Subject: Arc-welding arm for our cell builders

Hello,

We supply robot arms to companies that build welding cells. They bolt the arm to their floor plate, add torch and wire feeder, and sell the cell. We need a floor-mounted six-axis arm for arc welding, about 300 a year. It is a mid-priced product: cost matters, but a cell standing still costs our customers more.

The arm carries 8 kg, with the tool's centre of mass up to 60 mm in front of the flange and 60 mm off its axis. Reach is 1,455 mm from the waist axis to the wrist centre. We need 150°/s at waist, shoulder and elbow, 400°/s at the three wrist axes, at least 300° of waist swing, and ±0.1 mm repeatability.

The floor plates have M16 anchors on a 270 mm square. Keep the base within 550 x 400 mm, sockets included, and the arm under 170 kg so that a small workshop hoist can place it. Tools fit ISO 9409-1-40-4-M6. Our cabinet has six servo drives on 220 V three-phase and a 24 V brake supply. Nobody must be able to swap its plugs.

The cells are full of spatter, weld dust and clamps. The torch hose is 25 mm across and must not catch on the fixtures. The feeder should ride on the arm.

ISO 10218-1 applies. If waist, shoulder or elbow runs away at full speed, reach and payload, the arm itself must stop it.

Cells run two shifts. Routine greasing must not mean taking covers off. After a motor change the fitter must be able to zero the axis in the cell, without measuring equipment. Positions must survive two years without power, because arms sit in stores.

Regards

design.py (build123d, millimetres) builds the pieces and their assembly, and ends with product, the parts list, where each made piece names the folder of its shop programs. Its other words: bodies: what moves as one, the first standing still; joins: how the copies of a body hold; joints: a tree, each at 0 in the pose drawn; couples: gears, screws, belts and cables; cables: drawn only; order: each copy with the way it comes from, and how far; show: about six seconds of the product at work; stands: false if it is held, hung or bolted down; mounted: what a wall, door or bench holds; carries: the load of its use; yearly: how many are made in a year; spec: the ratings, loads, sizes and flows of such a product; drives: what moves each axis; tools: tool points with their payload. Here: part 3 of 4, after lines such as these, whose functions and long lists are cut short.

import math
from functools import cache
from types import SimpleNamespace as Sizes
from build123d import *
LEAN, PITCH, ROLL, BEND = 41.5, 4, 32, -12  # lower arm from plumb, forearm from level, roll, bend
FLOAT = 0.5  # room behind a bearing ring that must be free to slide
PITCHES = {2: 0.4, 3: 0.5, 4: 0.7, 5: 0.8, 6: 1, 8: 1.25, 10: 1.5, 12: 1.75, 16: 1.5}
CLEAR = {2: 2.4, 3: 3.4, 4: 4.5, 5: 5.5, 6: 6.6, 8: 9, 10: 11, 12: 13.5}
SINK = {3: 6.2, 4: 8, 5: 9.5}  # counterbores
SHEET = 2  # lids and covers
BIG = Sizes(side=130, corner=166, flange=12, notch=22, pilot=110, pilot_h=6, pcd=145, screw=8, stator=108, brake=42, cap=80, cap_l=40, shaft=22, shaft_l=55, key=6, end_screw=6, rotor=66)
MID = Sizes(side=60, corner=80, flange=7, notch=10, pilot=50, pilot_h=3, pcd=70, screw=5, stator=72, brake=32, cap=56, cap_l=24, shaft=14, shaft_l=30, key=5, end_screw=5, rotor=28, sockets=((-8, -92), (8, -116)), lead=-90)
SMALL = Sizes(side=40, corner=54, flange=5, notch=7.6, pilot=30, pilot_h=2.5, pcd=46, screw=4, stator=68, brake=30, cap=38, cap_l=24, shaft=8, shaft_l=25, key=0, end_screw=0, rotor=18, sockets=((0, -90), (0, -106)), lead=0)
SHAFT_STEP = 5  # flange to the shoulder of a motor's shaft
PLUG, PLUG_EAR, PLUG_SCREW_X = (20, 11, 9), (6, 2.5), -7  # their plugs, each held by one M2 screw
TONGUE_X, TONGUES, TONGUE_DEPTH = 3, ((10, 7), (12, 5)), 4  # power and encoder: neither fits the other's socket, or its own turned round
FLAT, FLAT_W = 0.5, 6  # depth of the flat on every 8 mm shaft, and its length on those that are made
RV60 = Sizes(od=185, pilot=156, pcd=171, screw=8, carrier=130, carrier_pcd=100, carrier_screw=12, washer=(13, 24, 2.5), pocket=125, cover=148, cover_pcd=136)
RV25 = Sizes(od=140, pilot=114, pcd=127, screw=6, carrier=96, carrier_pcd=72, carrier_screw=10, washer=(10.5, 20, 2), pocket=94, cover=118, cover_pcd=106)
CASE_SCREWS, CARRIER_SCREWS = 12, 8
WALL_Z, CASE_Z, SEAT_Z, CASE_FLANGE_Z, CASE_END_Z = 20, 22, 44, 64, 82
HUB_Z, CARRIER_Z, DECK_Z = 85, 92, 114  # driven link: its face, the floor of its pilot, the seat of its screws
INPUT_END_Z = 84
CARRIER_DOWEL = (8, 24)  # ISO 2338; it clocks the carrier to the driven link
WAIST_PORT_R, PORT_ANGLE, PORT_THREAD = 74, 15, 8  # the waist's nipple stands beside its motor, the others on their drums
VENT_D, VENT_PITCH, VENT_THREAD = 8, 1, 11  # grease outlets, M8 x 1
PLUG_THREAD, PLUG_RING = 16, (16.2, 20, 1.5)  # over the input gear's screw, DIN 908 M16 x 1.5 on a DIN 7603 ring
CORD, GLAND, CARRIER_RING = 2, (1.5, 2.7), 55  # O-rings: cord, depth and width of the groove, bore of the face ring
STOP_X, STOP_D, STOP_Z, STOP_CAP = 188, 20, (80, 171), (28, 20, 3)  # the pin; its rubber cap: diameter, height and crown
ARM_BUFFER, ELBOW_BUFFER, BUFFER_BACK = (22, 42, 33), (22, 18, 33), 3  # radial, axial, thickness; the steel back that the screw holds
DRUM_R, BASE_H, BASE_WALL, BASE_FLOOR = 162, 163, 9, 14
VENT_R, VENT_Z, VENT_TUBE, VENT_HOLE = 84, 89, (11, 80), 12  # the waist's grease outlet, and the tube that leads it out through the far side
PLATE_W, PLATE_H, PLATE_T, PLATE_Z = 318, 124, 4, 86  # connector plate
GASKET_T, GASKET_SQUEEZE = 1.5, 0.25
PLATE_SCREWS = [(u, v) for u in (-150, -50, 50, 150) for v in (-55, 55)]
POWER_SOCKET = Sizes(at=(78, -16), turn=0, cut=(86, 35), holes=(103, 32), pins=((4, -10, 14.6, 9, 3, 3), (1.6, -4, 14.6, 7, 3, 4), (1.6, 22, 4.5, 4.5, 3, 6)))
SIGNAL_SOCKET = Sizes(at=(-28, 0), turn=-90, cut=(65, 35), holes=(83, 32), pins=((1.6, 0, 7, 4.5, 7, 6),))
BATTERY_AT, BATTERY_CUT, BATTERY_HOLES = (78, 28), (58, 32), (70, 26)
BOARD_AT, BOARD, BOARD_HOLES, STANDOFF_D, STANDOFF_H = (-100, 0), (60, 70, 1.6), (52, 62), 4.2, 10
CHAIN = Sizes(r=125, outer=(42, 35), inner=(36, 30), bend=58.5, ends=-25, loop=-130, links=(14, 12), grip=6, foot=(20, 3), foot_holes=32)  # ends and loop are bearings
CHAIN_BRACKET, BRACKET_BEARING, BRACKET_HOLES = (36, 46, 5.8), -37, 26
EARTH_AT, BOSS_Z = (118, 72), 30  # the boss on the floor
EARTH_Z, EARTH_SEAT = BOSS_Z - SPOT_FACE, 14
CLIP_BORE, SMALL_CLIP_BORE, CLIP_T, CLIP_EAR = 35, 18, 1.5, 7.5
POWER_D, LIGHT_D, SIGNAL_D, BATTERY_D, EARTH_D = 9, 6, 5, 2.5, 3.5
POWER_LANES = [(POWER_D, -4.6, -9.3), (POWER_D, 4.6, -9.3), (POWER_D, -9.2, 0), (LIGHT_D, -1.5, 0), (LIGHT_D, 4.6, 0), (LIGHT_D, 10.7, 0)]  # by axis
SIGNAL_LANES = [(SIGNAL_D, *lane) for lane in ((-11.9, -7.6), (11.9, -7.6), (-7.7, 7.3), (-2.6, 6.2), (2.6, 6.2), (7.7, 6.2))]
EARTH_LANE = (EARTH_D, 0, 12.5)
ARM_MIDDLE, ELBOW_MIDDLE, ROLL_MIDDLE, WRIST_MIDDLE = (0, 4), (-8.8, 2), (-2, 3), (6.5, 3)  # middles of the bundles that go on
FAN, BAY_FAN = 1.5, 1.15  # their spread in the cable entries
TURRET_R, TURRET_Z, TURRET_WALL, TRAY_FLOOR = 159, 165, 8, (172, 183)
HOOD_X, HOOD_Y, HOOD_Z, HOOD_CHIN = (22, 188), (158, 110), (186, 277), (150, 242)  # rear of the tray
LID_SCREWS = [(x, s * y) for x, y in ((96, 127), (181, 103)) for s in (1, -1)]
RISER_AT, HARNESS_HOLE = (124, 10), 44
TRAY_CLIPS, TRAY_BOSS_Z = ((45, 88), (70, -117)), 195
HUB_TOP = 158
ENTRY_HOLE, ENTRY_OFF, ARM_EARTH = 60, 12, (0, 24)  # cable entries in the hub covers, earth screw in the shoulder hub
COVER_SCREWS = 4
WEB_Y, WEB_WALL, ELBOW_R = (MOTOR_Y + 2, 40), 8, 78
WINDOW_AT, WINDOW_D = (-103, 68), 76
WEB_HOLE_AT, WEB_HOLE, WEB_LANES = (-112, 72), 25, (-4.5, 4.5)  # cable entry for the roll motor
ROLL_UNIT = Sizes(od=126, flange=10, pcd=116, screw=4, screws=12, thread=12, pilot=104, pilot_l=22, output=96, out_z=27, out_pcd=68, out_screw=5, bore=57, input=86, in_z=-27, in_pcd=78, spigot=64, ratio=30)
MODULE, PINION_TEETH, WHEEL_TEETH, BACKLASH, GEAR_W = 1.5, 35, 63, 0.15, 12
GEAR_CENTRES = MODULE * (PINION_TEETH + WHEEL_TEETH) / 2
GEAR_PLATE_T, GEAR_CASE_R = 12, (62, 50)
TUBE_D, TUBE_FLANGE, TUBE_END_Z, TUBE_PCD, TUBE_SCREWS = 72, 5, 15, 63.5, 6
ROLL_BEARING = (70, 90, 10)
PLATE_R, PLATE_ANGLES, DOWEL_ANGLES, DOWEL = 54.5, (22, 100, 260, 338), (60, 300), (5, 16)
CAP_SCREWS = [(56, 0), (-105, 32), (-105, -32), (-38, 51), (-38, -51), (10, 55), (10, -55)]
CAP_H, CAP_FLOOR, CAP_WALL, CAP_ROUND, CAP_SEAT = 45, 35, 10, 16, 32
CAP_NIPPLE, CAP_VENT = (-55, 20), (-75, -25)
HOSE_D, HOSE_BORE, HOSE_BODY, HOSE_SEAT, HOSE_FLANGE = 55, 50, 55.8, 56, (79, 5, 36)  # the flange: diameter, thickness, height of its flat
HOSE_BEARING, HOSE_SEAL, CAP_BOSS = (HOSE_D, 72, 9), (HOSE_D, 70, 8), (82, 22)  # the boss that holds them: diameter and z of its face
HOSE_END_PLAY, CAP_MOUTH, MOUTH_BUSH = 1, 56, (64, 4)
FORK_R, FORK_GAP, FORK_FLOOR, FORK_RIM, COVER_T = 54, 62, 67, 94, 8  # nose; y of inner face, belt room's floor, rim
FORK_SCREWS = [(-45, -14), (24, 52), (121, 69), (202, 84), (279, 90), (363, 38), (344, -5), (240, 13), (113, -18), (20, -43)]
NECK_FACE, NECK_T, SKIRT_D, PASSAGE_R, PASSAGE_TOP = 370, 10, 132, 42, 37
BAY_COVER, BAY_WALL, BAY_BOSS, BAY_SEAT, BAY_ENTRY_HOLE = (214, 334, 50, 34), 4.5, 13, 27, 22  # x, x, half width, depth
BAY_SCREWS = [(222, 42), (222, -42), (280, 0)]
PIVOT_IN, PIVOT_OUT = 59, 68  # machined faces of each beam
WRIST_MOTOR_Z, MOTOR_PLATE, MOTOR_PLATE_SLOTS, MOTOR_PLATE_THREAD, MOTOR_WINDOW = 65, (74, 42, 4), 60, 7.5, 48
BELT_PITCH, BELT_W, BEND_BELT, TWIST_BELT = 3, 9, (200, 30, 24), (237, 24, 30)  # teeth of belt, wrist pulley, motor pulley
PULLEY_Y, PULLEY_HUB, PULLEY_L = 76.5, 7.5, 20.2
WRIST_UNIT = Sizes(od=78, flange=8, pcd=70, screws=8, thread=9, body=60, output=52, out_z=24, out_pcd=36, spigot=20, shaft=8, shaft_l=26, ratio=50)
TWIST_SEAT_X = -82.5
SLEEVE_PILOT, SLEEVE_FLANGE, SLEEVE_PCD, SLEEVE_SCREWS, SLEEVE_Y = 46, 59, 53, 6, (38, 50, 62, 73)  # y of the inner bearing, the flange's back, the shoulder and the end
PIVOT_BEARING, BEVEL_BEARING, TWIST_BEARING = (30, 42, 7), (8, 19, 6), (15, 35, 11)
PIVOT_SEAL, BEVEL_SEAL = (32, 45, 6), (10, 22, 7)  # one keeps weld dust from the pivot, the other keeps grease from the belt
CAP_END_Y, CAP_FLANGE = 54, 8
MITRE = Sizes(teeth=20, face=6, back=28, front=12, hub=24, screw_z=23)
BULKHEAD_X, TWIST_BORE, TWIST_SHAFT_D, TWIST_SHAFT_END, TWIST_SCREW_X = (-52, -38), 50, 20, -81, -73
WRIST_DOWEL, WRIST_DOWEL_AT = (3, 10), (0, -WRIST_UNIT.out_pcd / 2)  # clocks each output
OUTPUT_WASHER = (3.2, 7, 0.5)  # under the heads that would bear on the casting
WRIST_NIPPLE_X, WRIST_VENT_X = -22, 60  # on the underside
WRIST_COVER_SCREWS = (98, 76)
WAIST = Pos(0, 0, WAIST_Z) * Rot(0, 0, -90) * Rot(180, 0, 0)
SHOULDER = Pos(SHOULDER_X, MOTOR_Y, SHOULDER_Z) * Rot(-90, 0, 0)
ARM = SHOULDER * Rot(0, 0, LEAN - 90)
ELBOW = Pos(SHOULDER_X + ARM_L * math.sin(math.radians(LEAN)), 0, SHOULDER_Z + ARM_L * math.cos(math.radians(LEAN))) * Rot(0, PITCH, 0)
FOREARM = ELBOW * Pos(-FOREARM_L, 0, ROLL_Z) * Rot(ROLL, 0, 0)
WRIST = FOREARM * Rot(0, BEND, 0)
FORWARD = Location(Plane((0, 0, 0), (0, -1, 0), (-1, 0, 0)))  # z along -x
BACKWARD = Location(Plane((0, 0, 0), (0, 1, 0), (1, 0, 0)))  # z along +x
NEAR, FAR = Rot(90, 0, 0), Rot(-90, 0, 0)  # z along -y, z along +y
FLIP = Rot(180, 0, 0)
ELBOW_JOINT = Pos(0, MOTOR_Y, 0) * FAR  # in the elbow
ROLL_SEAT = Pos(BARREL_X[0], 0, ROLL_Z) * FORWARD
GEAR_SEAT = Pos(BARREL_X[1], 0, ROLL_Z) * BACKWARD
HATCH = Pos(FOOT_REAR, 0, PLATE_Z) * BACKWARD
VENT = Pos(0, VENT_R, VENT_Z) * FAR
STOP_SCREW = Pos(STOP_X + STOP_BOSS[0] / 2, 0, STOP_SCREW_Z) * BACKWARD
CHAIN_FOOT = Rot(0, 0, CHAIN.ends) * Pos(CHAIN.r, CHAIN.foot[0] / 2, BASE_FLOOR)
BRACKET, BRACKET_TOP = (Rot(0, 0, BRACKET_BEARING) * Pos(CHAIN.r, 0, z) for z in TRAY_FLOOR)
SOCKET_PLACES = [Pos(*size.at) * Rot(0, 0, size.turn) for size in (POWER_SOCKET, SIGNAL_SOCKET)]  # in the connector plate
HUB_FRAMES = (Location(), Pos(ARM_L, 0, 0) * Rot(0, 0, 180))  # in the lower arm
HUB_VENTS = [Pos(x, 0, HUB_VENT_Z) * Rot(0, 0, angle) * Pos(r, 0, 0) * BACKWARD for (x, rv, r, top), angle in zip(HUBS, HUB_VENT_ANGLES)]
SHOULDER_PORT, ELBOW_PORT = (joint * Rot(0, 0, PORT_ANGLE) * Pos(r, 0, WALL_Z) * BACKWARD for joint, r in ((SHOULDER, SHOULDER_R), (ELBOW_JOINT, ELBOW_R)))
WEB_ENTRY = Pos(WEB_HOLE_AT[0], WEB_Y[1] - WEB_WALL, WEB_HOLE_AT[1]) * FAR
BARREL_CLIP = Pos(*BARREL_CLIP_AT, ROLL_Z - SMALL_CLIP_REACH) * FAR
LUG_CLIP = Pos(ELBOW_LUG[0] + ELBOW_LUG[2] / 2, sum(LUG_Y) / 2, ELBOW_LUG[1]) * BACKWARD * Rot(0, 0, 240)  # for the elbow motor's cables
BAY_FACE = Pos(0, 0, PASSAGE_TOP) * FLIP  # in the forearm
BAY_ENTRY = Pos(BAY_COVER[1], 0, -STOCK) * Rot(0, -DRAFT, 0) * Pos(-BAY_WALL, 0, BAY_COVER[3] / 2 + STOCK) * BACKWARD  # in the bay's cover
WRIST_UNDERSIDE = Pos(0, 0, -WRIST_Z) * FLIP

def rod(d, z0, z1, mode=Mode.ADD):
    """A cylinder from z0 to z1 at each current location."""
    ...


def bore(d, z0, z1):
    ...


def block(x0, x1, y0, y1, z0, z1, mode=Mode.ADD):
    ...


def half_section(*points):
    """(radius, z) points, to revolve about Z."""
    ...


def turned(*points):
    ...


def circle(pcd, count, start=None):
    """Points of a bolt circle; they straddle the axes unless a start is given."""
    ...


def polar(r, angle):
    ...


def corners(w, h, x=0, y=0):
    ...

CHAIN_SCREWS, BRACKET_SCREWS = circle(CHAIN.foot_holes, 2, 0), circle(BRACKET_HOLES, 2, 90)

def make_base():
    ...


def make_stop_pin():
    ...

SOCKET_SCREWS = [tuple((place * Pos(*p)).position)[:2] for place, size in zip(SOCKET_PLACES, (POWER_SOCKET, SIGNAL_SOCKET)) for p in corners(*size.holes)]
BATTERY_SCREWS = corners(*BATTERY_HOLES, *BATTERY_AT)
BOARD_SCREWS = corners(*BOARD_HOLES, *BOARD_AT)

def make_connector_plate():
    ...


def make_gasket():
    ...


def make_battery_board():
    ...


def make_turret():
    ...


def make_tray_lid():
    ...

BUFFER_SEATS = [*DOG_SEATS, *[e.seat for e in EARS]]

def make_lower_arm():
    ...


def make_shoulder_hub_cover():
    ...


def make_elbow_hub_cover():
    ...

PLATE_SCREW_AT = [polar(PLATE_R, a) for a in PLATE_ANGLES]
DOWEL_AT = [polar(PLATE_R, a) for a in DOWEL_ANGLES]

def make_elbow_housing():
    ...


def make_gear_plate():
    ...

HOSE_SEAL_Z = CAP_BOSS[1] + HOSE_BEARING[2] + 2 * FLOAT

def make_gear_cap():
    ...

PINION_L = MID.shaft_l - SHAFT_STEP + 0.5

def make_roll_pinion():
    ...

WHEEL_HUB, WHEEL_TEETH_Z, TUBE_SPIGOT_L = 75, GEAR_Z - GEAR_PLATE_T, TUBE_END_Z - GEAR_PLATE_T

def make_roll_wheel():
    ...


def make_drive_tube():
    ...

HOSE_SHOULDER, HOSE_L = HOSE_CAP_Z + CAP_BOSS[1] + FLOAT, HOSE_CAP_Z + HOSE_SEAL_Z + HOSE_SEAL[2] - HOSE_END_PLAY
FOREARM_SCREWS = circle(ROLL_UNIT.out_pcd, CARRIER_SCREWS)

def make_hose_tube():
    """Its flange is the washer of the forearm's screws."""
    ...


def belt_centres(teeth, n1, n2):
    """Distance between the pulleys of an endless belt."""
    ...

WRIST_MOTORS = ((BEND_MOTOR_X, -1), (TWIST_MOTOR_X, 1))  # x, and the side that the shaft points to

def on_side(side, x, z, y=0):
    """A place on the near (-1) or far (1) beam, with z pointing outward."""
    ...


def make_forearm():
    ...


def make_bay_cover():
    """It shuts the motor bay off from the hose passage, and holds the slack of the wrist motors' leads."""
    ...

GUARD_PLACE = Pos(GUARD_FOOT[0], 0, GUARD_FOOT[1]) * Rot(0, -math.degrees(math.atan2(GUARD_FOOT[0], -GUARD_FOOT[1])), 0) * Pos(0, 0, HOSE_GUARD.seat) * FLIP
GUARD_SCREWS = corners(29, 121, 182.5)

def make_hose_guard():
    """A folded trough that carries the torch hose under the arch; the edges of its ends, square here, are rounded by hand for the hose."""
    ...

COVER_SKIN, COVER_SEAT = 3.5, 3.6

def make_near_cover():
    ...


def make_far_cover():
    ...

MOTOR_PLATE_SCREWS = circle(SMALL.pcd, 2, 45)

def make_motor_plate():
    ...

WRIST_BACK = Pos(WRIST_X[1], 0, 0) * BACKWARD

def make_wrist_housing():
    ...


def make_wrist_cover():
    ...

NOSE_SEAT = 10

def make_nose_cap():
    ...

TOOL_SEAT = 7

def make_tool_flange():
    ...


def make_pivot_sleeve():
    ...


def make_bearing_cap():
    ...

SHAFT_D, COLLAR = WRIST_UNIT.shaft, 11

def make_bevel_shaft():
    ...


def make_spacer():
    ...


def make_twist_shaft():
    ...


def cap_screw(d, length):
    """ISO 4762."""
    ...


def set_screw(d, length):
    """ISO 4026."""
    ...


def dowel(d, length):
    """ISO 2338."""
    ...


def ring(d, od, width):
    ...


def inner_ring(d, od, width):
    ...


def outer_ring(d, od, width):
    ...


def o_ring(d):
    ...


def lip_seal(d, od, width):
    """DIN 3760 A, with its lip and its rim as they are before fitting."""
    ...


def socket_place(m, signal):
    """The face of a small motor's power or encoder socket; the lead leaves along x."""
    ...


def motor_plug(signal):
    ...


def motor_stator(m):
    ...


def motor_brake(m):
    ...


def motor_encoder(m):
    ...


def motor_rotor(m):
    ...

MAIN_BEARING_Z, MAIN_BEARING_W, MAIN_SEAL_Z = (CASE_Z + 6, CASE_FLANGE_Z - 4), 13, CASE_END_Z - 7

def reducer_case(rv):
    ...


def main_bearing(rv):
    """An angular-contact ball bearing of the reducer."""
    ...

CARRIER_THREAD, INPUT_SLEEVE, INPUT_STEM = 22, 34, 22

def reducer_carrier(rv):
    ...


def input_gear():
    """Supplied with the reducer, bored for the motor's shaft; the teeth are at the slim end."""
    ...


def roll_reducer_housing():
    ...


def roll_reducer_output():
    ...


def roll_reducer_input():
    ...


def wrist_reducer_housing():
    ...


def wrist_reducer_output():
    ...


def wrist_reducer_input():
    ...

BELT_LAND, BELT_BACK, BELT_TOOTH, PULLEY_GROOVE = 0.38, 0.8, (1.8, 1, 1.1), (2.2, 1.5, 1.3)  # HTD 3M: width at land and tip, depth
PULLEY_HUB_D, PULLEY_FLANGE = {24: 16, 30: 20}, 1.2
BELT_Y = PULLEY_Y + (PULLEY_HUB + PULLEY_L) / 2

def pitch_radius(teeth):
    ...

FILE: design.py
@cache
def pulley(teeth, flanges):
    r, (mouth, floor, depth) = pitch_radius(teeth) - BELT_LAND, PULLEY_GROOVE
    with BuildPart() as part:
        with BuildSketch(Plane.XY.offset(PULLEY_HUB)):
            Circle(r)
            with PolarLocations(r, teeth):
                Polygon((0.1, mouth / 2), (-depth, floor / 2), (-depth, -floor / 2), (0.1, -mouth / 2), align=None, mode=Mode.SUBTRACT)
        extrude(amount=PULLEY_L - PULLEY_HUB)
        rod(PULLEY_HUB_D[teeth], 0, PULLEY_HUB)
        for z in (PULLEY_HUB, PULLEY_L - PULLEY_FLANGE)[:flanges]:
            rod(round(2 * r + 4), z, z + PULLEY_FLANGE)
        bore(SHAFT_D, 0, PULLEY_L)
        with Locations(*[Pos(0, 0, PULLEY_HUB / 2) * way for way in (BACKWARD, FAR)]):
            bore(4, 0, PULLEY_HUB_D[teeth])
    return part.part


def belt_path(teeth, n1, n2):
    """Radii, centres, slant of the runs and length of a run."""
    r1, r2, centres = pitch_radius(n1), pitch_radius(n2), belt_centres(teeth, n1, n2)
    slant = math.asin((r1 - r2) / centres)
    return r1, r2, centres, slant, centres * math.cos(slant)


def belt_phases(teeth, n1, n2):
    """The angles at which a groove of each pulley meets a tooth of the belt."""
    r1, r2, centres, slant, run = belt_path(teeth, n1, n2)
    top = math.pi / 2 - slant
    return math.degrees(top + BELT_PITCH / 2 / r1), math.degrees(top - ((BELT_PITCH / 2 - run) % BELT_PITCH) / r2)


def timing_belt(teeth, n1, n2):
    r1, r2, centres, slant, run = belt_path(teeth, n1, n2)
    sin, cos, wrap = math.sin(slant), math.cos(slant), r2 * (math.pi - 2 * slant)

    def point(s, h):
        if s < run:
            return (r1 + h) * sin + s * cos, (r1 + h) * cos - s * sin
        if s < run + wrap:
            x, y = polar(r2 + h, 90 - math.degrees(slant + (s - run) / r2))
            return centres + x, y
        if s < 2 * run + wrap:
            return centres + (r2 + h) * sin - (s - run - wrap) * cos, -(r2 + h) * cos - (s - run - wrap) * sin
        return polar(r1 + h, math.degrees(slant - (s - 2 * run - wrap) / r1) - 90)

    land, tip, depth = BELT_TOOTH
    tooth = ((-land / 2, 0), (-tip / 2, depth), (tip / 2, depth), (land / 2, 0))
    (x1, y1), (x2, y2) = point(0, BELT_BACK), point(run, BELT_BACK)
    with BuildPart() as belt:
        with BuildSketch():
            with BuildLine():
                Line((x1, y1), (x2, y2))
                ThreePointArc((x2, y2), (centres + r2 + BELT_BACK, 0), (x2, -y2))
                Line((x2, -y2), (x1, -y1))
                ThreePointArc((x1, -y1), (-r1 - BELT_BACK, 0), (x1, y1))
            make_face()
            add(Face(Wire.make_polygon([point((k + 0.5) * BELT_PITCH + u, 0.02 - BELT_LAND - h) for k in range(teeth) for u, h in tooth][::-1])), mode=Mode.SUBTRACT)
        extrude(amount=BELT_W)
    return belt.part


@cache
def mitre_gear():
    """Straight teeth; the apex of the pitch cone is the origin."""
    r, half = MODULE * MITRE.teeth / 2, math.sqrt(0.5)
    cone = r / half
    shrink, root = 1 - MITRE.face / cone, 1.25 * MODULE * half

    def flank(h):
        involute = lambda a: math.tan(a) - a
        angle = (math.pi * MODULE - BACKLASH) / (4 * cone) + involute(math.radians(20)) - involute(math.acos(min(cone * math.cos(math.radians(20)) / (cone + h), 1)))
        return (cone + h) * math.sin(angle), (cone + h) * math.cos(angle) - cone

    side = [flank(h * MODULE) for h in (-1.5, -0.8, -0.4, 0, 0.5, 1)]
    with BuildPart() as tooth:
        for f in (1, shrink):
            with BuildSketch(Plane((f * r, 0, f * r), (0, -1, 0), (-1, 0, -1))):
                Polygon(*[(f * u, -f * v) for u, v in side], *[(-f * u, -f * v) for u, v in side[::-1]], align=None)
        loft(ruled=True)
    with BuildPart() as gear:
        revolve(half_section((0, MITRE.front), ((r - root) * shrink - 1, MITRE.front), ((r - root) * shrink, (r + root) * shrink), (r - root, r + root),
                             (MITRE.hub / 2, 2 * r - MITRE.hub / 2), (MITRE.hub / 2, MITRE.back), (0, MITRE.back)), Axis.Z)
        with PolarLocations(0, MITRE.teeth):
            add(tooth.part)
        bore(SHAFT_D, 0, MITRE.back)
        with Locations(Pos(0, 0, MITRE.screw_z) * BACKWARD):
            bore(4, 0, MITRE.hub)
    return gear.part


def stop_buffer(size):
    with BuildPart() as buffer:
        Box(*size, align=(Align.CENTER, Align.CENTER, Align.MIN))
        fillet(buffer.edges().filter_by(Axis.Z), 3)
        bore(CLEAR[5], 0, BUFFER_BACK)
        bore(SINK[5], BUFFER_BACK, size[2])
    return buffer.part


def stop_cap():
    d, height, crown = STOP_CAP
    with BuildPart() as cap:
        rod(d, crown - height, crown)
        fillet(cap.edges().sort_by(Axis.Z)[-1], 2)
        bore(STOP_D - 0.4, crown - height, 0)
    return cap.part


def grease_nipple():
    with BuildPart() as nipple:
        revolve(half_section((0, -5.5), (2.4, -5.5), (3, -4.9), (3, 3), (2.45, 4.4), (2.45, 5.8), (3.25, 6.8), (3.25, 7.9), (1.6, 10.5), (0, 10.5)), Axis.Z)
        with BuildSketch():
            RegularPolygon(3.5, 6, major_radius=False, rotation=30)
        extrude(amount=3)
        bore(2.5, -5.5, 3)
    return nipple.part


def screw_plug():
    with BuildPart() as plug:
        rod(PLUG_THREAD, -12, 0)
        rod(21, 0, 3)
        with BuildSketch(Plane.XY.offset(3)):
            RegularPolygon(4, 6, major_radius=False)
        extrude(amount=-7.5, mode=Mode.SUBTRACT)
    return plug.part


def taper_plug():
    """DIN 906, M8 x 1."""
    with BuildPart() as plug:
        rod(8, -8, 0)
        chamfer(plug.edges().filter_by(GeomType.CIRCLE), 0.6)
        with BuildSketch():
            RegularPolygon(2, 6, major_radius=False)
        extrude(amount=-4, mode=Mode.SUBTRACT)
    return plug.part


def vent_tube():
    d, length = VENT_TUBE
    with BuildPart() as tube:
        rod(VENT_D, -8, 2)
        rod(d, 2, length)
        with BuildSketch(Plane.XY.offset(length)):
            RegularPolygon(6, 6, major_radius=False)
        extrude(amount=VENT_THREAD)
        bore(5, -8, length)
        bore(VENT_D, length, length + VENT_THREAD)
    return tube.part


def mouth_bush():
    """It rounds the mouth of the hose passage."""
    od, height = MOUTH_BUSH
    with BuildPart() as bush:
        rod(od, 0, height)
        rod(CAP_MOUTH + 0.1, HOSE_SEAL_Z + HOSE_SEAL[2] + FLOAT - CAP_H, 0)
        chamfer(bush.edges().sort_by(Axis.Z)[0], 0.5)
        bore(HOSE_BORE, -CAP_H, height)
        fillet(bush.edges().group_by(Axis.Z)[-1].sort_by(SortBy.RADIUS)[0], 5)
    return bush.part


def grommet(d, wall):
    hole = d / 2
    return turned((hole - 3, -2), (hole + 1, -2), (hole + 1, 0), (hole, 0), (hole, wall), (hole + 3, wall), (hole + 3, wall + 2), (hole - 3, wall + 2))


def cable_entry(d, wall, holes):
    """A grommet with a closed middle, which grips each cable in a hole of its own."""
    with BuildPart() as entry:
        add(grommet(d, wall))
        rod(d - 4, wall - 4, wall + 2)
        for size, x, y in holes:
            with Locations((x, y)):
                bore(size, wall - 4, wall + 2)
    return entry.part


def hub_entry(lanes, hand):
    return cable_entry(ENTRY_HOLE, SHEET, [(d, FAN * (rise - ARM_MIDDLE[1]), hand * FAN * (side - ARM_MIDDLE[0])) for d, side, rise in lanes])


def bay_entry():
    lanes = POWER_LANES[4:] + SIGNAL_LANES[4:]
    return cable_entry(BAY_ENTRY_HOLE, BAY_WALL, [(d, BAY_FAN * (WRIST_MIDDLE[1] - rise), BAY_FAN * (side - WRIST_MIDDLE[0])) for d, side, rise in lanes])


def chain_link(bearing, turn):
    """A joint of the cable chain, so many degrees into its bend; the cables run along -z."""
    across, height = polar(CHAIN.bend, turn - 90)
    middle = BASE_FLOOR + CHAIN.outer[1] / 2 + CHAIN.bend
    return Rot(0, 0, bearing - math.degrees(across / CHAIN.r)) * Pos(CHAIN.r, 0, middle + height) * FAR * Rot(0, 0, 180) * Rot(turn, 0, 0)


CHAIN_LEG = [CHAIN.ends + (CHAIN.loop - CHAIN.ends) * k / CHAIN.links[0] for k in range(CHAIN.links[0])]
CHAIN_LINKS = [*[chain_link(b, 0) for b in CHAIN_LEG], *[chain_link(CHAIN.loop, 180 * k / CHAIN.links[1]) for k in range(CHAIN.links[1] + 1)], *[chain_link(b, 180) for b in CHAIN_LEG[::-1]]]


def cable_chain():
    """Both end links grip each cable, and the lower one has a foot."""
    (width, height), (length, t) = CHAIN.outer, CHAIN.foot
    with BuildPart() as chain:
        for size, mode in ((CHAIN.outer, Mode.ADD), (CHAIN.inner, Mode.SUBTRACT)):
            loft([link * Face.make_rect(*size) for link in CHAIN_LINKS], ruled=True, mode=mode)
        for link, z in ((CHAIN_LINKS[0], -CHAIN.grip), (CHAIN_LINKS[-1], CHAIN.grip)):
            with Locations(link):
                block(-width / 2 + 1, width / 2 - 1, 1 - height / 2, height / 2 - 1, 0, z)
                for d, side, rise in (*POWER_LANES, *SIGNAL_LANES, EARTH_LANE):
                    with Locations((side, rise)):
                        bore(d, 0, z)
        with Locations(CHAIN_FOOT):
            block(-width / 2, width / 2, -length / 2, length / 2, 0, t)
            with Locations(*CHAIN_SCREWS):
                bore(CLEAR[4], 0, t)
    return chain.part


def chain_bracket():
    """The moving end of the chain, under the turret's floor."""
    width, length, t = CHAIN_BRACKET
    with BuildPart() as bracket:
        block(-width / 2, width / 2, -length / 2, length / 2, -t, 0)
        with Locations(*BRACKET_SCREWS):
            bore(5, -t, 0)
    return bracket.part


def window_boot():
    r, wall = WINDOW_D / 2, WEB_WALL
    return turned((0, -18), (r - 2, -18), (r + 0.8, -wall - 1), (r + 0.8, -wall), (r, -wall), (r, 0), (r + 2, 0), (r + 2, 1.5), (r - 3, 1.5), (r - 4, -15), (0, -15))


def cable_clip(d):
    r, reach = d / 2 + CLIP_T, d / 2 + CLIP_EAR
    with BuildPart() as clip:
        with BuildSketch(Plane.YZ):
            with Locations((-reach, r)):
                Circle(r)
            Polygon((-reach, 0), (7, 0), (7, 2), (-reach, 2), align=None)
            with Locations((-reach, r)):
                Circle(d / 2, mode=Mode.SUBTRACT)
        extrude(amount=7.5, both=True)
        bore(CLEAR[5], 0, 2)
    return clip.part


FITTING_T, SOCKET_DEPTH, BATTERY_DEPTH = 5, 20, 22


def bulkhead_connector(size):
    x, y = size.cut[0] / 2, size.cut[1] / 2
    with BuildPart() as connector:
        with BuildSketch():
            RectangleRounded(size.holes[0] + 10, size.holes[1] + 11, 4)
            with Locations(*corners(*size.holes)):
                Circle(CLEAR[4] / 2, mode=Mode.SUBTRACT)
        extrude(amount=FITTING_T)
        with BuildSketch():
            RectangleRounded(2 * x + 6, 2 * y + 7, 5)
        extrude(amount=27)
        block(5 - x, x - 5, 1.5 - y, y - 1.5, -SOCKET_DEPTH, 0)  # the insert
        block(3 - x, x - 3, 0.5 - y, y - 0.5, 12, 27, Mode.SUBTRACT)
        for d, middle, *grid in size.pins:
            with Locations((middle, 0, 12)), GridLocations(*grid):
                rod(d, 0, 9)
        for s in (1, -1):  # the locking lever
            block(s * (x + 3), s * (x + 4.5), -y - 14, 4, 14, 22)
        block(-x - 3, x + 3, -y - 14, -y - 10, 14, 22)
    return connector.part


def battery_box():
    with BuildPart() as box:
        with BuildSketch():
            RectangleRounded(BATTERY_HOLES[0] + 10, BATTERY_HOLES[1] + 10, 4)
            with Locations(*corners(*BATTERY_HOLES)):
                Circle(CLEAR[4] / 2, mode=Mode.SUBTRACT)
        extrude(amount=FITTING_T)
        with BuildSketch(Plane.XY.offset(-BATTERY_DEPTH)):
            RectangleRounded(BATTERY_CUT[0] - 1, BATTERY_CUT[1] - 1, 3)
        extrude(amount=BATTERY_DEPTH + FITTING_T + 6)
    return box.part


# ================================================================ places
ELBOW_KIT = ELBOW * ELBOW_JOINT
ARM_END = ARM * HUB_FRAMES[1]
CASES = (WAIST, SHOULDER, ELBOW_KIT)  # each cycloidal joint as its motor's link sees it
CARRIERS = (WAIST, ARM, ARM_END)  # and as the driven link sees it
ROLL_CASE = ELBOW * ROLL_SEAT
ROLL_OUTPUT = FOREARM * Pos(NECK_FACE + ROLL_UNIT.out_z, 0, 0) * FORWARD
GEARS = ELBOW * GEAR_SEAT
ROLL_SHAFT = GEARS * Pos(-GEAR_CENTRES, 0, 0)
ROLL_MOTOR = ROLL_SHAFT * Rot(0, 0, 180)
DRIVE_TUBE = ROLL_CASE * Pos(0, 0, ROLL_UNIT.in_z) * FLIP
GEAR_CAP = GEARS * Pos(0, 0, GEAR_PLATE_T)
NEAR_BEAM, FAR_BEAM = FOREARM * NEAR, FOREARM * FAR
BEND_CASE = NEAR_BEAM * Pos(0, 0, PIVOT_OUT) * FLIP
BEND_OUTPUT = WRIST * NEAR * Pos(0, 0, PIVOT_OUT) * FLIP
TWIST_CASE = WRIST * FORWARD * Pos(0, 0, WRIST_UNIT.flange - TWIST_SEAT_X)
TOOL = TWIST_CASE * Pos(0, 0, WRIST_UNIT.out_z)
SLEEVE = WRIST * FAR
BEND_SLANT, TWIST_SLANT = (math.degrees(math.atan2(WRIST_MOTOR_Z, x)) for x, side in WRIST_MOTORS)
BEND_RUN, TWIST_RUN = NEAR_BEAM * Rot(0, 0, BEND_SLANT), FAR_BEAM * Rot(0, 0, -TWIST_SLANT)
BEND_PHASES, TWIST_PHASES = belt_phases(*BEND_BELT), belt_phases(*TWIST_BELT)
BEND_SHAFT, BEVEL_SHAFT = BEND_RUN * Rot(0, 0, BEND_PHASES[0]), TWIST_RUN * Rot(0, 0, TWIST_PHASES[0])
MOTOR_SHAFTS = [run * Pos(belt_centres(*belt), 0, 0) * Rot(0, 0, phases[1]) for run, belt, phases in ((BEND_RUN, BEND_BELT, BEND_PHASES), (TWIST_RUN, TWIST_BELT, TWIST_PHASES))]
MOTOR_PLATES = [FOREARM * on_side(side, x, WRIST_MOTOR_Z, PIVOT_OUT) for x, side in WRIST_MOTORS]
SMALL_MOTORS = [plate * Rot(0, 0, 90 * side) for plate, (x, side) in zip(MOTOR_PLATES, WRIST_MOTORS)]

TWIST_SHAFT = WRIST * FORWARD * Rot(0, 0, 180 / MITRE.teeth - (TWIST_PHASES[0] - TWIST_SLANT - BEND))  # a gap faces a tooth of its mate
COVERS = (NEAR_BEAM * Pos(0, 0, FORK_RIM), FAR_BEAM * Pos(0, 0, FORK_RIM))
PLATE = HATCH * Pos(0, 0, GASKET_T - GASKET_SQUEEZE)
BOARD_PLACE = PLATE * Pos(*BOARD_AT, PLATE_T - STANDOFF_H) * FLIP
BUFFERS = [ARM * place for place in BUFFER_SEATS]
CLIPS = [Pos(*p, TRAY_BOSS_Z) * Rot(0, 0, 180) for p in TRAY_CLIPS]
SMALL_CLIPS = [ELBOW * BARREL_CLIP, ELBOW * LUG_CLIP]
HUB_COVERS = [hub * Pos(0, 0, HUB_TOP) for hub in CARRIERS[1:]]
HUB_ENTRIES = [cover * Pos(-ENTRY_OFF, 0, 0) for cover in HUB_COVERS]
ARM_LANES = POWER_LANES[2:] + SIGNAL_LANES[2:]
EARTHS = [Pos(*EARTH_AT, EARTH_Z), ARM * Pos(*ARM_EARTH, DECK_Z)]
NIPPLES = [WAIST * Pos(0, -WAIST_PORT_R, 0) * FLIP, SHOULDER_PORT, ELBOW * ELBOW_PORT, GEAR_CAP * Pos(*CAP_NIPPLE, CAP_H), WRIST * WRIST_UNDERSIDE * Pos(WRIST_NIPPLE_X, 0)]
VENTS = [VENT * Pos(0, 0, VENT_TUBE[1] + VENT_THREAD), *[ARM * place for place in HUB_VENTS], GEAR_CAP * Pos(*CAP_VENT, CAP_H), WRIST * WRIST_UNDERSIDE * Pos(WRIST_VENT_X, 0, 2)]
PLUGS = [[frame * socket_place(m, signal) for frame, m in ((ROLL_MOTOR, MID), *[(at, SMALL) for at in SMALL_MOTORS])] for signal in (0, 1)]
BAY_PLACE = FOREARM * BAY_FACE
GUARD = FOREARM * GUARD_PLACE
HOSE = FOREARM * Pos(NECK_FACE - NECK_T, 0, 0) * BACKWARD
PULLEY_SHAFTS = [*MOTOR_SHAFTS, BEND_SHAFT, BEVEL_SHAFT]
WINDOW = ELBOW * Pos(WINDOW_AT[0], WEB_Y[0], WINDOW_AT[1]) * NEAR


def up(frame, z):
    return frame * Pos(0, 0, z)


def spots(frame, points, z, flip=False):
    """Places for screws whose heads bear at z."""
    return [frame * Pos(x, y, z) * (FLIP if flip else Location()) for x, y in points]


def on_flat(frame, z, length):
    """The place of a set screw whose tip bears on a shaft's flat."""
    return frame * Pos(SHAFT_D / 2 - FLAT + length, 0, z) * BACKWARD


def pulley_screws(frame):
    """One set screw on the flat, and one a quarter turn on."""
    z = PULLEY_Y + PULLEY_HUB / 2
    return on_flat(frame, z, 4), frame * Pos(0, SHAFT_D / 2 + 4, z) * FAR


if __name__ == "__main__":
    big = [part(BIG) for part in (motor_stator, motor_rotor, motor_brake, motor_encoder)]
    small = [part(SMALL) for part in (motor_stator, motor_rotor, motor_brake, motor_encoder)]
    case, carrier, gear, bearing = reducer_case(RV60), reducer_carrier(RV60), input_gear(), main_bearing(RV60)
    unit = wrist_reducer_housing(), wrist_reducer_output(), wrist_reducer_input()
    motor_plate, nipple, plug, vent_plug, clip, small_clip = make_motor_plate(), grease_nipple(), screw_plug(), taper_plug(), cable_clip(CLIP_BORE), cable_clip(SMALL_CLIP_BORE)
    arm_buffer, elbow_buffer, power_plug, encoder_plug = stop_buffer(ARM_BUFFER), stop_buffer(ELBOW_BUFFER), motor_plug(0), motor_plug(1)
    assembly = Compound(children=[
        Location() * make_base(),  # Base-1
        Location() * make_turret(),  # Turret-1
        ARM * make_lower_arm(),  # Lower arm-1
        ELBOW * make_elbow_housing(),  # Elbow housing-1
        FOREARM * make_forearm(),  # Forearm-1
        WRIST * make_wrist_housing(),  # Wrist housing-1
        TOOL * make_tool_flange(),  # Tool flange-1

        *[at * big[0] for at in CASES],  # Main motor stator
        *[at * big[1] for at in CASES],  # Main motor rotor
        *[at * big[2] for at in CASES],  # Main motor brake
        *[at * big[3] for at in CASES],  # Main motor encoder
        *[up(at, BIG.pilot_h / 2) * o_ring(BIG.pilot - 2 * GLAND[0]) for at in CASES],  # Motor O-ring
        *[p * cap_screw(8, 25) for at in CASES for p in spots(at, circle(BIG.pcd, 4), -BIG.flange, True)],  # Main motor screw
        *[at * case for at in CASES[:2]],  # Main reducer case
        *[at * carrier for at in CARRIERS[:2]],  # Main reducer carrier
        *[at * gear for at in CASES[:2]],  # Main reducer input gear
        *[up(at, z) * bearing for at in CASES[:2] for z in MAIN_BEARING_Z],  # Main reducer bearing
        *[up(at, CASE_END_Z) * FLIP * lip_seal(RV60.carrier, RV60.carrier + 10, 7) for at in CASES[:2]],  # Main reducer seal
        *[up(at, SEAT_Z - 8) * o_ring(RV60.pilot - 2 * GLAND[0]) for at in CASES[:2]],  # Main case O-ring
        *[p * cap_screw(8, 35) for at in CASES[:2] for p in spots(at, circle(RV60.pcd, CASE_SCREWS, 0), CASE_FLANGE_Z)],  # Main case screw
        *[p * ring(*RV60.washer) for at in CARRIERS[:2] for p in spots(at, circle(RV60.carrier_pcd, CARRIER_SCREWS), DECK_Z)],  # Main carrier washer
        *[p * cap_screw(12, 40) for at in CARRIERS[:2] for p in spots(at, circle(RV60.carrier_pcd, CARRIER_SCREWS), DECK_Z + RV60.washer[2])],  # Main carrier screw
        ELBOW_KIT * reducer_case(RV25),  # Elbow reducer case-1
        ARM_END * reducer_carrier(RV25),  # Elbow reducer carrier-1
        ELBOW_KIT * gear,  # Elbow reducer input gear-1
        *[up(ELBOW_KIT, z) * main_bearing(RV25) for z in MAIN_BEARING_Z],  # Elbow reducer bearing
        up(ELBOW_KIT, CASE_END_Z) * FLIP * lip_seal(RV25.carrier, RV25.carrier + 10, 7),  # Elbow reducer seal-1
        up(ELBOW_KIT, SEAT_Z - 8) * o_ring(RV25.pilot - 2 * GLAND[0]),  # Elbow case O-ring-1
        *[p * cap_screw(6, 35) for p in spots(ELBOW_KIT, circle(RV25.pcd, CASE_SCREWS, 0), CASE_FLANGE_Z)],  # Elbow case screw
        *[p * ring(*RV25.washer) for p in spots(ARM_END, circle(RV25.carrier_pcd, CARRIER_SCREWS), DECK_Z)],  # Elbow carrier washer
        *[p * cap_screw(10, 40) for p in spots(ARM_END, circle(RV25.carrier_pcd, CARRIER_SCREWS), DECK_Z + RV25.washer[2])],  # Elbow carrier screw
        *[up(at, CARRIER_Z - GLAND[0] / 2) * o_ring(CARRIER_RING) for at in CARRIERS],  # Carrier O-ring
        *[up(at, INPUT_END_Z) * cap_screw(6, 45) for at in CASES],  # Input gear screw
        *[up(at, DECK_Z) * ring(*PLUG_RING) for at in CARRIERS],  # Plug ring
        *[up(at, DECK_Z + PLUG_RING[2]) * plug for at in CARRIERS],  # Grease plug
        *[at * Pos(rv.carrier_pcd / 2, 0, CARRIER_Z - CARRIER_DOWEL[1] / 2) * dowel(*CARRIER_DOWEL) for at, rv in zip(CARRIERS, (RV60, RV60, RV25))],  # Carrier dowel
        VENT * vent_tube(),  # Vent tube-1
        *[up(at, -1) * vent_plug for at in VENTS],  # Vent plug
        *[at * nipple for at in NIPPLES],  # Grease nipple
        Pos(STOP_X, 0, STOP_Z[0]) * make_stop_pin(),  # Stop pin-1
        STOP_SCREW * set_screw(6, 10),  # Stop screw-1
        Pos(STOP_X, 0, STOP_Z[1]) * stop_cap(),  # Waist buffer-1
        *[at * arm_buffer for at in BUFFERS[:2]],  # Arm buffer
        *[at * elbow_buffer for at in BUFFERS[2:]],  # Elbow buffer
        *[up(at, BUFFER_BACK) * cap_screw(5, 12) for at in BUFFERS],  # Buffer screw
        Location() * cable_chain(),  # Cable chain-1
        *[p * cap_screw(4, 10) for p in spots(CHAIN_FOOT, CHAIN_SCREWS, CHAIN.foot[1])],  # Chain screw
        BRACKET * chain_bracket(),  # Chain bracket-1
        *[p * cap_screw(5, 16) for p in spots(BRACKET_TOP, BRACKET_SCREWS, 0)],  # Bracket screw
        HUB_COVERS[0] * make_shoulder_hub_cover(),  # Shoulder hub cover-1
        HUB_COVERS[1] * make_elbow_hub_cover(),  # Elbow hub cover-1
        HUB_ENTRIES[0] * hub_entry([*ARM_LANES, EARTH_LANE], -1),  # Shoulder cable entry-1
        HUB_ENTRIES[1] * hub_entry(ARM_LANES, 1),  # Elbow cable entry-1
        ELBOW * WEB_ENTRY * cable_entry(WEB_HOLE, WEB_WALL, [(d, 0, -z) for d, z in zip((LIGHT_D, SIGNAL_D), WEB_LANES)]),  # Web cable entry-1
        Pos(*RISER_AT, TRAY_FLOOR[0]) * grommet(HARNESS_HOLE, TRAY_FLOOR[1] - TRAY_FLOOR[0]),  # Floor grommet-1
        *[p * cap_screw(4, 8) for at, rv in zip(HUB_COVERS, (RV60, RV25)) for p in spots(at, circle(rv.cover_pcd, COVER_SCREWS), SHEET)],  # Hub cover screw
        Pos(0, 0, HOOD_Z[1]) * make_tray_lid(),  # Tray lid-1
        *[p * cap_screw(4, 10) for p in spots(Location(), LID_SCREWS, HOOD_Z[1] + SHEET)],  # Lid screw
        *[at * clip for at in CLIPS],  # Cable clip
        *[at * small_clip for at in SMALL_CLIPS],  # Small cable clip
        *[up(at, 2) * cap_screw(5, 12) for at in CLIPS + SMALL_CLIPS],  # Clip screw
        *[at * ring(5.3, 10, 1) for at in EARTHS],  # Earth terminal
        *[up(at, 1) * ring(5.3, 10, 0.6) for at in EARTHS],  # Earth washer
        *[up(at, 1.6) * cap_screw(5, 10) for at in EARTHS],  # Earth screw

        HATCH * make_gasket(),  # Gasket-1
        PLATE * make_connector_plate(),  # Connector plate-1
        *[p * cap_screw(5, 12) for p in spots(PLATE, PLATE_SCREWS, PLATE_T)],  # Connector plate screw
        up(PLATE * SOCKET_PLACES[0], PLATE_T) * bulkhead_connector(POWER_SOCKET),  # Connector-1
        up(PLATE * SOCKET_PLACES[1], PLATE_T) * bulkhead_connector(SIGNAL_SOCKET),  # Signal connector-1
        PLATE * Pos(*BATTERY_AT, PLATE_T) * battery_box(),  # Battery box-1
        *[p * cap_screw(4, 10) for p in spots(PLATE, SOCKET_SCREWS + BATTERY_SCREWS, PLATE_T + FITTING_T)],  # Connector screw
        *[p * ring(3, STANDOFF_D, STANDOFF_H) for p in spots(PLATE, BOARD_SCREWS, PLATE_T, True)],  # Standoff
        BOARD_PLACE * make_battery_board(),  # Battery board-1
        *[p * cap_screw(3, 8) for p in spots(BOARD_PLACE, corners(*BOARD_HOLES), BOARD[2])],  # Board screw

        WINDOW * window_boot(),  # Window boot-1
        ROLL_CASE * roll_reducer_housing(),  # Roll reducer housing-1
        ROLL_OUTPUT * roll_reducer_output(),  # Roll reducer output-1
        ROLL_CASE * roll_reducer_input(),  # Roll reducer input-1
        *[p * cap_screw(4, 20) for p in spots(ROLL_CASE, circle(ROLL_UNIT.pcd, ROLL_UNIT.screws), ROLL_UNIT.flange)],  # Roll reducer screw
        DRIVE_TUBE * make_drive_tube(),  # Drive tube-1
        *[p * cap_screw(3, 10) for p in spots(DRIVE_TUBE, circle(ROLL_UNIT.in_pcd, TUBE_SCREWS), TUBE_FLANGE)],  # Drive tube screw
        GEARS * make_gear_plate(),  # Gear plate-1
        *[p * Pos(0, 0, -DOWEL[1] / 2) * dowel(*DOWEL) for p in (*spots(GEARS, DOWEL_AT, 0), ROLL_OUTPUT * Pos(ROLL_UNIT.out_pcd / 2, 0, ROLL_UNIT.out_z))],  # Dowel
        *[p * cap_screw(5, 16) for p in spots(GEARS, PLATE_SCREW_AT, GEAR_PLATE_T / 2)],  # Gear plate screw
        up(GEAR_CAP, -ROLL_BEARING[2]) * inner_ring(*ROLL_BEARING),  # Drive bearing inner ring-1
        up(GEAR_CAP, -ROLL_BEARING[2]) * outer_ring(*ROLL_BEARING),  # Drive bearing outer ring-1
        GEAR_CAP * make_roll_wheel(),  # Roll wheel-1
        *[p * cap_screw(3, 16) for p in spots(GEAR_CAP, circle(TUBE_PCD, TUBE_SCREWS), WHEEL_TEETH_Z + GEAR_W)],  # Wheel screw
        ROLL_MOTOR * motor_stator(MID),  # Roll motor stator-1
        ROLL_SHAFT * motor_rotor(MID),  # Roll motor rotor-1
        ROLL_MOTOR * motor_brake(MID),  # Roll motor brake-1
        ROLL_MOTOR * motor_encoder(MID),  # Roll motor encoder-1
        *[p * cap_screw(5, 16) for p in spots(ROLL_SHAFT, circle(MID.pcd, 4), -MID.flange, True)],  # Roll motor screw
        up(ROLL_SHAFT, SHAFT_STEP) * make_roll_pinion(),  # Roll pinion-1
        up(ROLL_SHAFT, SHAFT_STEP + PINION_L) * ring(5.3, 20, 1.5),  # Pinion washer-1
        up(ROLL_SHAFT, SHAFT_STEP + PINION_L + 1.5) * cap_screw(5, 12),  # Pinion screw-1
        GEAR_CAP * make_gear_cap(),  # Gear cap-1
        up(GEAR_CAP, HOSE_SEAL_Z + HOSE_SEAL[2]) * FLIP * lip_seal(*HOSE_SEAL),  # Hose seal-1
        up(GEAR_CAP, CAP_H) * mouth_bush(),  # Mouth bush-1
        *[p * cap_screw(4, 40) for p in spots(GEAR_CAP, CAP_SCREWS, CAP_SEAT)],  # Gear cap screw
        HOSE * make_hose_tube(),  # Hose tube-1
        up(HOSE, HOSE_SHOULDER) * inner_ring(*HOSE_BEARING),  # Hose bearing inner ring-1
        up(HOSE, HOSE_SHOULDER) * outer_ring(*HOSE_BEARING),  # Hose bearing outer ring-1
        *[p * cap_screw(5, 25) for p in spots(ROLL_OUTPUT, FOREARM_SCREWS, ROLL_UNIT.out_z + NECK_T + HOSE_FLANGE[1])],  # Forearm screw

        *[at * small[0] for at in SMALL_MOTORS],  # Wrist motor stator
        *[up(at, PIVOT_OUT) * small[1] for at in MOTOR_SHAFTS],  # Wrist motor rotor
        *[at * small[2] for at in SMALL_MOTORS],  # Wrist motor brake
        *[at * small[3] for at in SMALL_MOTORS],  # Wrist motor encoder
        *[at * motor_plate for at in MOTOR_PLATES],  # Motor plate
        *[p * cap_screw(4, 10) for at in MOTOR_PLATES for p in spots(at, MOTOR_PLATE_SCREWS, -SMALL.flange, True)],  # Wrist motor screw
        *[p * cap_screw(4, 10) for at in MOTOR_PLATES for p in spots(at, circle(MOTOR_PLATE_SLOTS, 2, 0), MOTOR_PLATE[2])],  # Motor plate screw
        *[up(at, PULLEY_Y) * pulley(BEND_BELT[1], 1) for at in (BEND_SHAFT, MOTOR_SHAFTS[1])],  # Large pulley
        *[up(at, PULLEY_Y) * pulley(BEND_BELT[2], 2) for at in (MOTOR_SHAFTS[0], BEVEL_SHAFT)],  # Small pulley
        *[p * set_screw(4, 4) for at in PULLEY_SHAFTS for p in pulley_screws(at)],  # Pulley set screw
        up(BEND_RUN, BELT_Y - BELT_W / 2) * timing_belt(*BEND_BELT),  # Bend belt-1
        up(TWIST_RUN, BELT_Y - BELT_W / 2) * timing_belt(*TWIST_BELT),  # Twist belt-1
        *[at * power_plug for at in PLUGS[0]],  # Power plug
        *[at * encoder_plug for at in PLUGS[1]],  # Encoder plug
        *[at * Pos(PLUG_SCREW_X, 0, PLUG_EAR[1]) * cap_screw(2, 6) for pair in zip(*PLUGS) for at in pair],  # Plug screw
        BAY_PLACE * make_bay_cover(),  # Bay cover-1
        BAY_PLACE * BAY_ENTRY * bay_entry(),  # Bay cable entry-1
        *[p * cap_screw(4, 35) for p in spots(BAY_PLACE, BAY_SCREWS, BAY_SEAT)],  # Bay cover screw
        GUARD * make_hose_guard(),  # Hose guard-1
        *[p * cap_screw(4, 10) for p in spots(GUARD, GUARD_SCREWS, SHEET)],  # Guard screw
        COVERS[0] * make_near_cover(),  # Near cover-1
        COVERS[1] * make_far_cover(),  # Far cover-1
        *[FOREARM * on_side(side, *at, FORK_RIM + COVER_SEAT) * cap_screw(4, 12) for side in (-1, 1) for at in FORK_SCREWS],  # Cover screw

        *[at * unit[0] for at in (BEND_CASE, TWIST_CASE)],  # Wrist reducer housing
        *[at * unit[1] for at in (BEND_OUTPUT, TWIST_CASE)],  # Wrist reducer output
        *[at * unit[2] for at in (up(BEND_SHAFT, PIVOT_OUT) * FLIP, up(TWIST_SHAFT, WRIST_UNIT.flange - TWIST_SEAT_X))],  # Wrist reducer input
        *[p * cap_screw(3, 16) for at in (NEAR_BEAM, FAR_BEAM) for p in spots(at, circle(WRIST_UNIT.pcd, WRIST_UNIT.screws), PIVOT_OUT + WRIST_UNIT.flange)],  # Pivot screw
        *[at * Pos(*WRIST_DOWEL_AT, WRIST_UNIT.out_z - WRIST_DOWEL[1] / 2) * dowel(*WRIST_DOWEL) for at in (BEND_OUTPUT, TWIST_CASE)],  # Wrist dowel
        *[p * ring(*OUTPUT_WASHER) for p in spots(BEND_OUTPUT, circle(WRIST_UNIT.out_pcd, WRIST_UNIT.screws), WRIST_UNIT.out_z + TOOL_SEAT)],  # Output washer
        *[p * cap_screw(3, 12) for at, t in ((BEND_OUTPUT, OUTPUT_WASHER[2]), (TWIST_CASE, 0)) for p in spots(at, circle(WRIST_UNIT.out_pcd, WRIST_UNIT.screws), WRIST_UNIT.out_z + TOOL_SEAT + t)],  # Output screw
        TWIST_CASE * make_nose_cap(),  # Nose cap-1
        *[p * cap_screw(3, 25) for p in spots(TWIST_CASE, circle(WRIST_UNIT.pcd, WRIST_UNIT.screws), NOSE_SEAT)],  # Nose screw
        TWIST_SHAFT * make_twist_shaft(),  # Twist shaft-1
        up(TWIST_SHAFT, -BULKHEAD_X[0] - 1 - TWIST_BEARING[2]) * inner_ring(*TWIST_BEARING),  # Twist bearing inner ring-1
        up(TWIST_SHAFT, -BULKHEAD_X[0] - 1 - TWIST_BEARING[2]) * outer_ring(*TWIST_BEARING),  # Twist bearing outer ring-1
        *[at * mitre_gear() for at in (BEVEL_SHAFT, TWIST_SHAFT)],  # Mitre gear
        *[on_flat(at, z, 6) * set_screw(4, 6) for at, z in ((BEVEL_SHAFT, MITRE.screw_z), (TWIST_SHAFT, MITRE.screw_z), (TWIST_SHAFT, -TWIST_SCREW_X))],  # Gear set screw
        SLEEVE * make_pivot_sleeve(),  # Pivot sleeve-1
        *[p * cap_screw(3, 12) for p in spots(SLEEVE, circle(SLEEVE_PCD, SLEEVE_SCREWS), SLEEVE_Y[1])],  # Sleeve screw
        BEVEL_SHAFT * make_bevel_shaft(),  # Bevel shaft-1
        *[up(SLEEVE, z) * inner_ring(*BEVEL_BEARING) for z in (SLEEVE_Y[0], SLEEVE_Y[3] - BEVEL_BEARING[2])],  # Bevel bearing inner ring
        *[up(SLEEVE, z) * outer_ring(*BEVEL_BEARING) for z in (SLEEVE_Y[0], SLEEVE_Y[3] - BEVEL_BEARING[2])],  # Bevel bearing outer ring
        up(SLEEVE, SLEEVE_Y[3]) * make_spacer(),  # Spacer-1
        up(SLEEVE, SLEEVE_Y[0]) * FLIP * lip_seal(*BEVEL_SEAL),  # Bevel seal-1
        FAR_BEAM * make_bearing_cap(),  # Bearing cap-1
        up(FAR_BEAM, CAP_END_Y + PIVOT_SEAL[2]) * FLIP * lip_seal(*PIVOT_SEAL),  # Pivot seal-1
        up(SLEEVE, SLEEVE_Y[2]) * inner_ring(*PIVOT_BEARING),  # Pivot bearing inner ring-1
        up(SLEEVE, SLEEVE_Y[2]) * outer_ring(*PIVOT_BEARING),  # Pivot bearing outer ring-1
        WRIST * WRIST_BACK * make_wrist_cover(),  # Wrist cover-1
        *[p * cap_screw(3, 8) for p in spots(WRIST * WRIST_BACK, corners(*WRIST_COVER_SCREWS), SHEET)],  # Wrist cover screw
    ])


# ================================================================ product
def at(frame, x=0, y=0, z=0):
    return [round(v, 3) for v in (frame * Pos(x, y, z)).position]


def way(frame, x=0, y=0, z=1):
    return [round(v, 6) for v in ((frame * Pos(x, y, z)).position - frame.position).normalized()]


def some(name, first, last=None):
    return [f"{name}-{k}" for k in range(first, (last or first) + 1)]


def one(*names):
    return [f"{name}-1" for name in names]


def nth(k, name, count=1):
    """The copies that belong to the k-th use of a piece."""
    return some(name, (k - 1) * count + 1, k * count)


def made(name, material, finish):
    return {name: {"folder": name.lower().replace(" ", "_"), "material": material, "finish": finish}}


def bought(name, what, material, finish, grams, **more):
    return {name: {"bought": what, "material": material, "finish": finish, "grams": grams, **more}}


def threads(d, points, z0, z1, male=False):
    return [{"male": male, "d": d, "pitch": PITCHES[d], "from": [x, y, z0], "to": [x, y, z1]} for x, y in points]


def cross_thread(d, z, hub):
    return [{"male": False, "d": d, "pitch": PITCHES[d], "from": [hub / 2, 0, z], "to": [SHAFT_D / 2, 0, z]}]


def vent_thread(z0, z1, male):
    return {"male": male, "d": VENT_D, "pitch": VENT_PITCH, "from": [0, 0, z0], "to": [0, 0, z1]}


def socket_thread(m, signal):
    ends = [at(socket_place(m, signal), PLUG_SCREW_X, 0, z) for z in (0, -TONGUE_DEPTH - 1)]
    return {"male": False, "d": 2, "pitch": PITCHES[2], "from": ends[0], "to": ends[1]}


def pulley_piece(name, teeth, flanges, grams):
    hub, z = PULLEY_HUB_D[teeth], PULLEY_HUB / 2
    holes = [*cross_thread(4, z, hub), {"male": False, "d": 4, "pitch": PITCHES[4], "from": [0, hub / 2, z], "to": [0, SHAFT_D / 2, z]}]
    return bought(name, f"timing pulley HTD 3M, {teeth} teeth, 9 mm belt, bore 8, {flanges}", "aluminium", "aluminium", grams, threads=holes)


def motor_pieces(name, m, what, grams):
    end = threads(m.end_screw, [(0, 0)], m.shaft_l, m.shaft_l - 3 * m.end_screw - 2) if m.key else []
    power, signal = ([] if m is BIG else [socket_thread(m, k)] for k in (0, 1))
    return {**bought(f"{name} stator", what, "steel", "#1e1e20 paint", grams[0]), **bought(f"{name} rotor", what, "steel", "bright steel", grams[1], threads=end),
            **bought(f"{name} brake", what, "steel", BLACK, grams[2], threads=power), **bought(f"{name} encoder", what, "aluminium", BLACK, grams[3], threads=signal)}


def reducer_pieces(name, rv, what, grams):
    holes = threads(rv.carrier_screw, circle(rv.carrier_pcd, CARRIER_SCREWS), CARRIER_Z, CARRIER_Z - CARRIER_THREAD)
    return {**bought(f"{name} case", what, "alloy steel", "blackened steel", grams[0]), **bought(f"{name} carrier", what, "alloy steel", "grey steel", grams[1], threads=holes),
            **bought(f"{name} input gear", what, "alloy steel", "bright steel", 260), **bought(f"{name} bearing", what, "bearing steel", "bright steel", grams[2]),
            **bought(f"{name} seal", what, "rubber NBR", "black rubber", 15)}


def bearing_pieces(name, what, grams):
    return {**bought(f"{name} inner ring", what, "bearing steel", "bright steel", 0.4 * grams), **bought(f"{name} outer ring", what, "bearing steel", "bright steel", 0.6 * grams)}


# The foundry ships the A356 castings solution treated and aged (T6) and the iron ones stress relieved; neither is listed as a step
WHITE, GREY, BLACK = "#f0f0ee paint", "#62666e paint", "#0e0e10 paint"
IRON, A356, ALUMINIUM, STEEL = "ductile iron", "aluminium A356", "aluminium 6061-T6", "mild steel S235"
ROLL_GEAR = "strain wave reducer, large-bore hollow unit 32, 30 to 1, 30 N m, bore 57, with crossed roller bearing"
WRIST_GEAR = "strain wave reducer, unit 17 with input shaft, 50 to 1, 21 N m, with crossed roller bearing"
CABLE_CHAIN = "circular cable chain, 36 x 30 inside, bend radius 58.5, ring radius 125, 40 links, with end brackets and strain relief"
# Screws are class 12.9 on motors and reducers, and 8.8 elsewhere; all but the earth and plug screws go in with medium thread locker.
SCREWS = {"Main motor screw": "M8x25", "Main case screw": "M8x35", "Main carrier screw": "M12x40", "Elbow case screw": "M6x35", "Elbow carrier screw": "M10x40",
          "Input gear screw": "M6x45", "Buffer screw": "M5x12", "Hub cover screw": "M4x8", "Lid screw": "M4x10", "Clip screw": "M5x12", "Earth screw": "M5x10",
          "Connector plate screw": "M5x12", "Connector screw": "M4x10", "Board screw": "M3x8", "Roll reducer screw": "M4x20", "Drive tube screw": "M3x10",
          "Gear plate screw": "M5x16", "Wheel screw": "M3x16", "Roll motor screw": "M5x16", "Pinion screw": "M5x12", "Gear cap screw": "M4x40", "Forearm screw": "M5x25",
          "Wrist motor screw": "M4x10", "Motor plate screw": "M4x10", "Cover screw": "M4x12", "Pivot screw": "M3x16", "Output screw": "M3x12", "Nose screw": "M3x25",
          "Sleeve screw": "M3x12", "Wrist cover screw": "M3x8", "Chain screw": "M4x10", "Bracket screw": "M5x16", "Plug screw": "M2x6", "Bay cover screw": "M4x35",
          "Guard screw": "M4x10"}
PIECES = {
    **made("Base", IRON, GREY), **made("Turret", IRON, WHITE), **made("Lower arm", A356, WHITE), **made("Elbow housing", A356, WHITE), **made("Forearm", A356, WHITE),
    **made("Wrist housing", A356, WHITE), **made("Near cover", A356, WHITE), **made("Far cover", A356, WHITE), **made("Gear cap", A356, WHITE),
    **made("Gear plate", ALUMINIUM, WHITE), **made("Nose cap", ALUMINIUM, WHITE), **made("Tool flange", "alloy steel 42CrMo4", "nickel"),
    **made("Drive tube", ALUMINIUM, "aluminium"), **made("Hose tube", "steel C45", "blackened steel"),
    **made("Pivot sleeve", ALUMINIUM, "aluminium"), **made("Bearing cap", ALUMINIUM, "aluminium"),
    **made("Roll pinion", "case-hardening steel 16MnCr5", "bright steel"), **made("Roll wheel", "case-hardening steel 16MnCr5", "bright steel"),
    **made("Bevel shaft", "steel C45", "bright steel"), **made("Twist shaft", "steel C45", "bright steel"), **made("Spacer", "steel C45", "bright steel"),
    **made("Motor plate", STEEL, "zinc steel"), **made("Connector plate", STEEL, GREY), **made("Tray lid", STEEL, WHITE), **made("Wrist cover", STEEL, WHITE),
    **made("Shoulder hub cover", STEEL, WHITE), **made("Elbow hub cover", STEEL, WHITE), **made("Gasket", "rubber NBR", "black rubber"), **made("Battery board", "FR4", "green"),
    **made("Stop pin", "steel C45", "blackened steel"), **made("Bay cover", A356, WHITE), **made("Hose guard", "aluminium 5754", WHITE),

    **motor_pieces("Main motor", BIG, "AC servo motor 130 mm, 220 V 1.5 kW, 7.2 N m at 2000 rpm, 5000 rpm at most, with 24 V brake, shaft seal, thermal protector, 23-bit absolute encoder and plugs", (4700, 1800, 1500, 500)),
    **motor_pieces("Roll motor", MID, "AC servo motor 60 mm, 220 V 400 W, 1.27 N m, with 24 V brake, shaft seal, thermal protector, 23-bit absolute encoder and keyed sockets", (850, 300, 450, 100)),
    **motor_pieces("Wrist motor", SMALL, "AC servo motor 40 mm, 220 V 150 W, 0.48 N m, with 24 V brake, thermal protector, 23-bit absolute encoder and keyed sockets", (400, 130, 220, 50)),
    **reducer_pieces("Main reducer", RV60, "cycloidal reducer RV type 60, 105 to 1, 600 N m, with input gear", (3000, 5000, 330)),
    **reducer_pieces("Elbow reducer", RV25, "cycloidal reducer RV type 25, 105 to 1, 245 N m, with input gear", (1500, 2300, 220)),
    **bought("Roll reducer housing", ROLL_GEAR, "alloy steel", "grey steel", 1150),
    **bought("Roll reducer output", ROLL_GEAR, "bearing steel", "bright steel", 700, threads=threads(5, circle(ROLL_UNIT.out_pcd, CARRIER_SCREWS), ROLL_UNIT.out_z, ROLL_UNIT.out_z - 12)),
    **bought("Roll reducer input", ROLL_GEAR, "alloy steel", "bright steel", 350, threads=threads(3, circle(ROLL_UNIT.in_pcd, TUBE_SCREWS), ROLL_UNIT.in_z, ROLL_UNIT.in_z + 7)),
    **bought("Wrist reducer housing", WRIST_GEAR, "alloy steel", "grey steel", 380),
    **bought("Wrist reducer output", WRIST_GEAR, "bearing steel", "bright steel", 200, threads=threads(3, circle(WRIST_UNIT.out_pcd, WRIST_UNIT.screws), WRIST_UNIT.out_z, WRIST_UNIT.out_z - 7)),
    **bought("Wrist reducer input", WRIST_GEAR, "alloy steel", "bright steel", 90),
    **bearing_pieces("Drive bearing", "thin section bearing 70 x 90 x 10, radial, sealed (6814)", 135), **bearing_pieces("Pivot bearing", "thin section bearing 30 x 42 x 7, radial, sealed (6806), 2.9 kN", 25),
    **bearing_pieces("Hose bearing", "thin section bearing 55 x 72 x 9, radial, sealed (6811), 8.8 kN", 83),
    **{f"{name} {part} ring": {"bought": f"BEARING {size}"} for name, size in (("Twist bearing", 6202), ("Bevel bearing", 698)) for part in ("inner", "outer")},
    **pulley_piece("Large pulley", BEND_BELT[1], "one flange", 22), **pulley_piece("Small pulley", BEND_BELT[2], "two flanges", 14),
    **bought("Bend belt", "timing belt round-tooth 3 mm, 9 wide, endless, 600 long, 200 teeth", "rubber", "black rubber", 12, flexible=True),
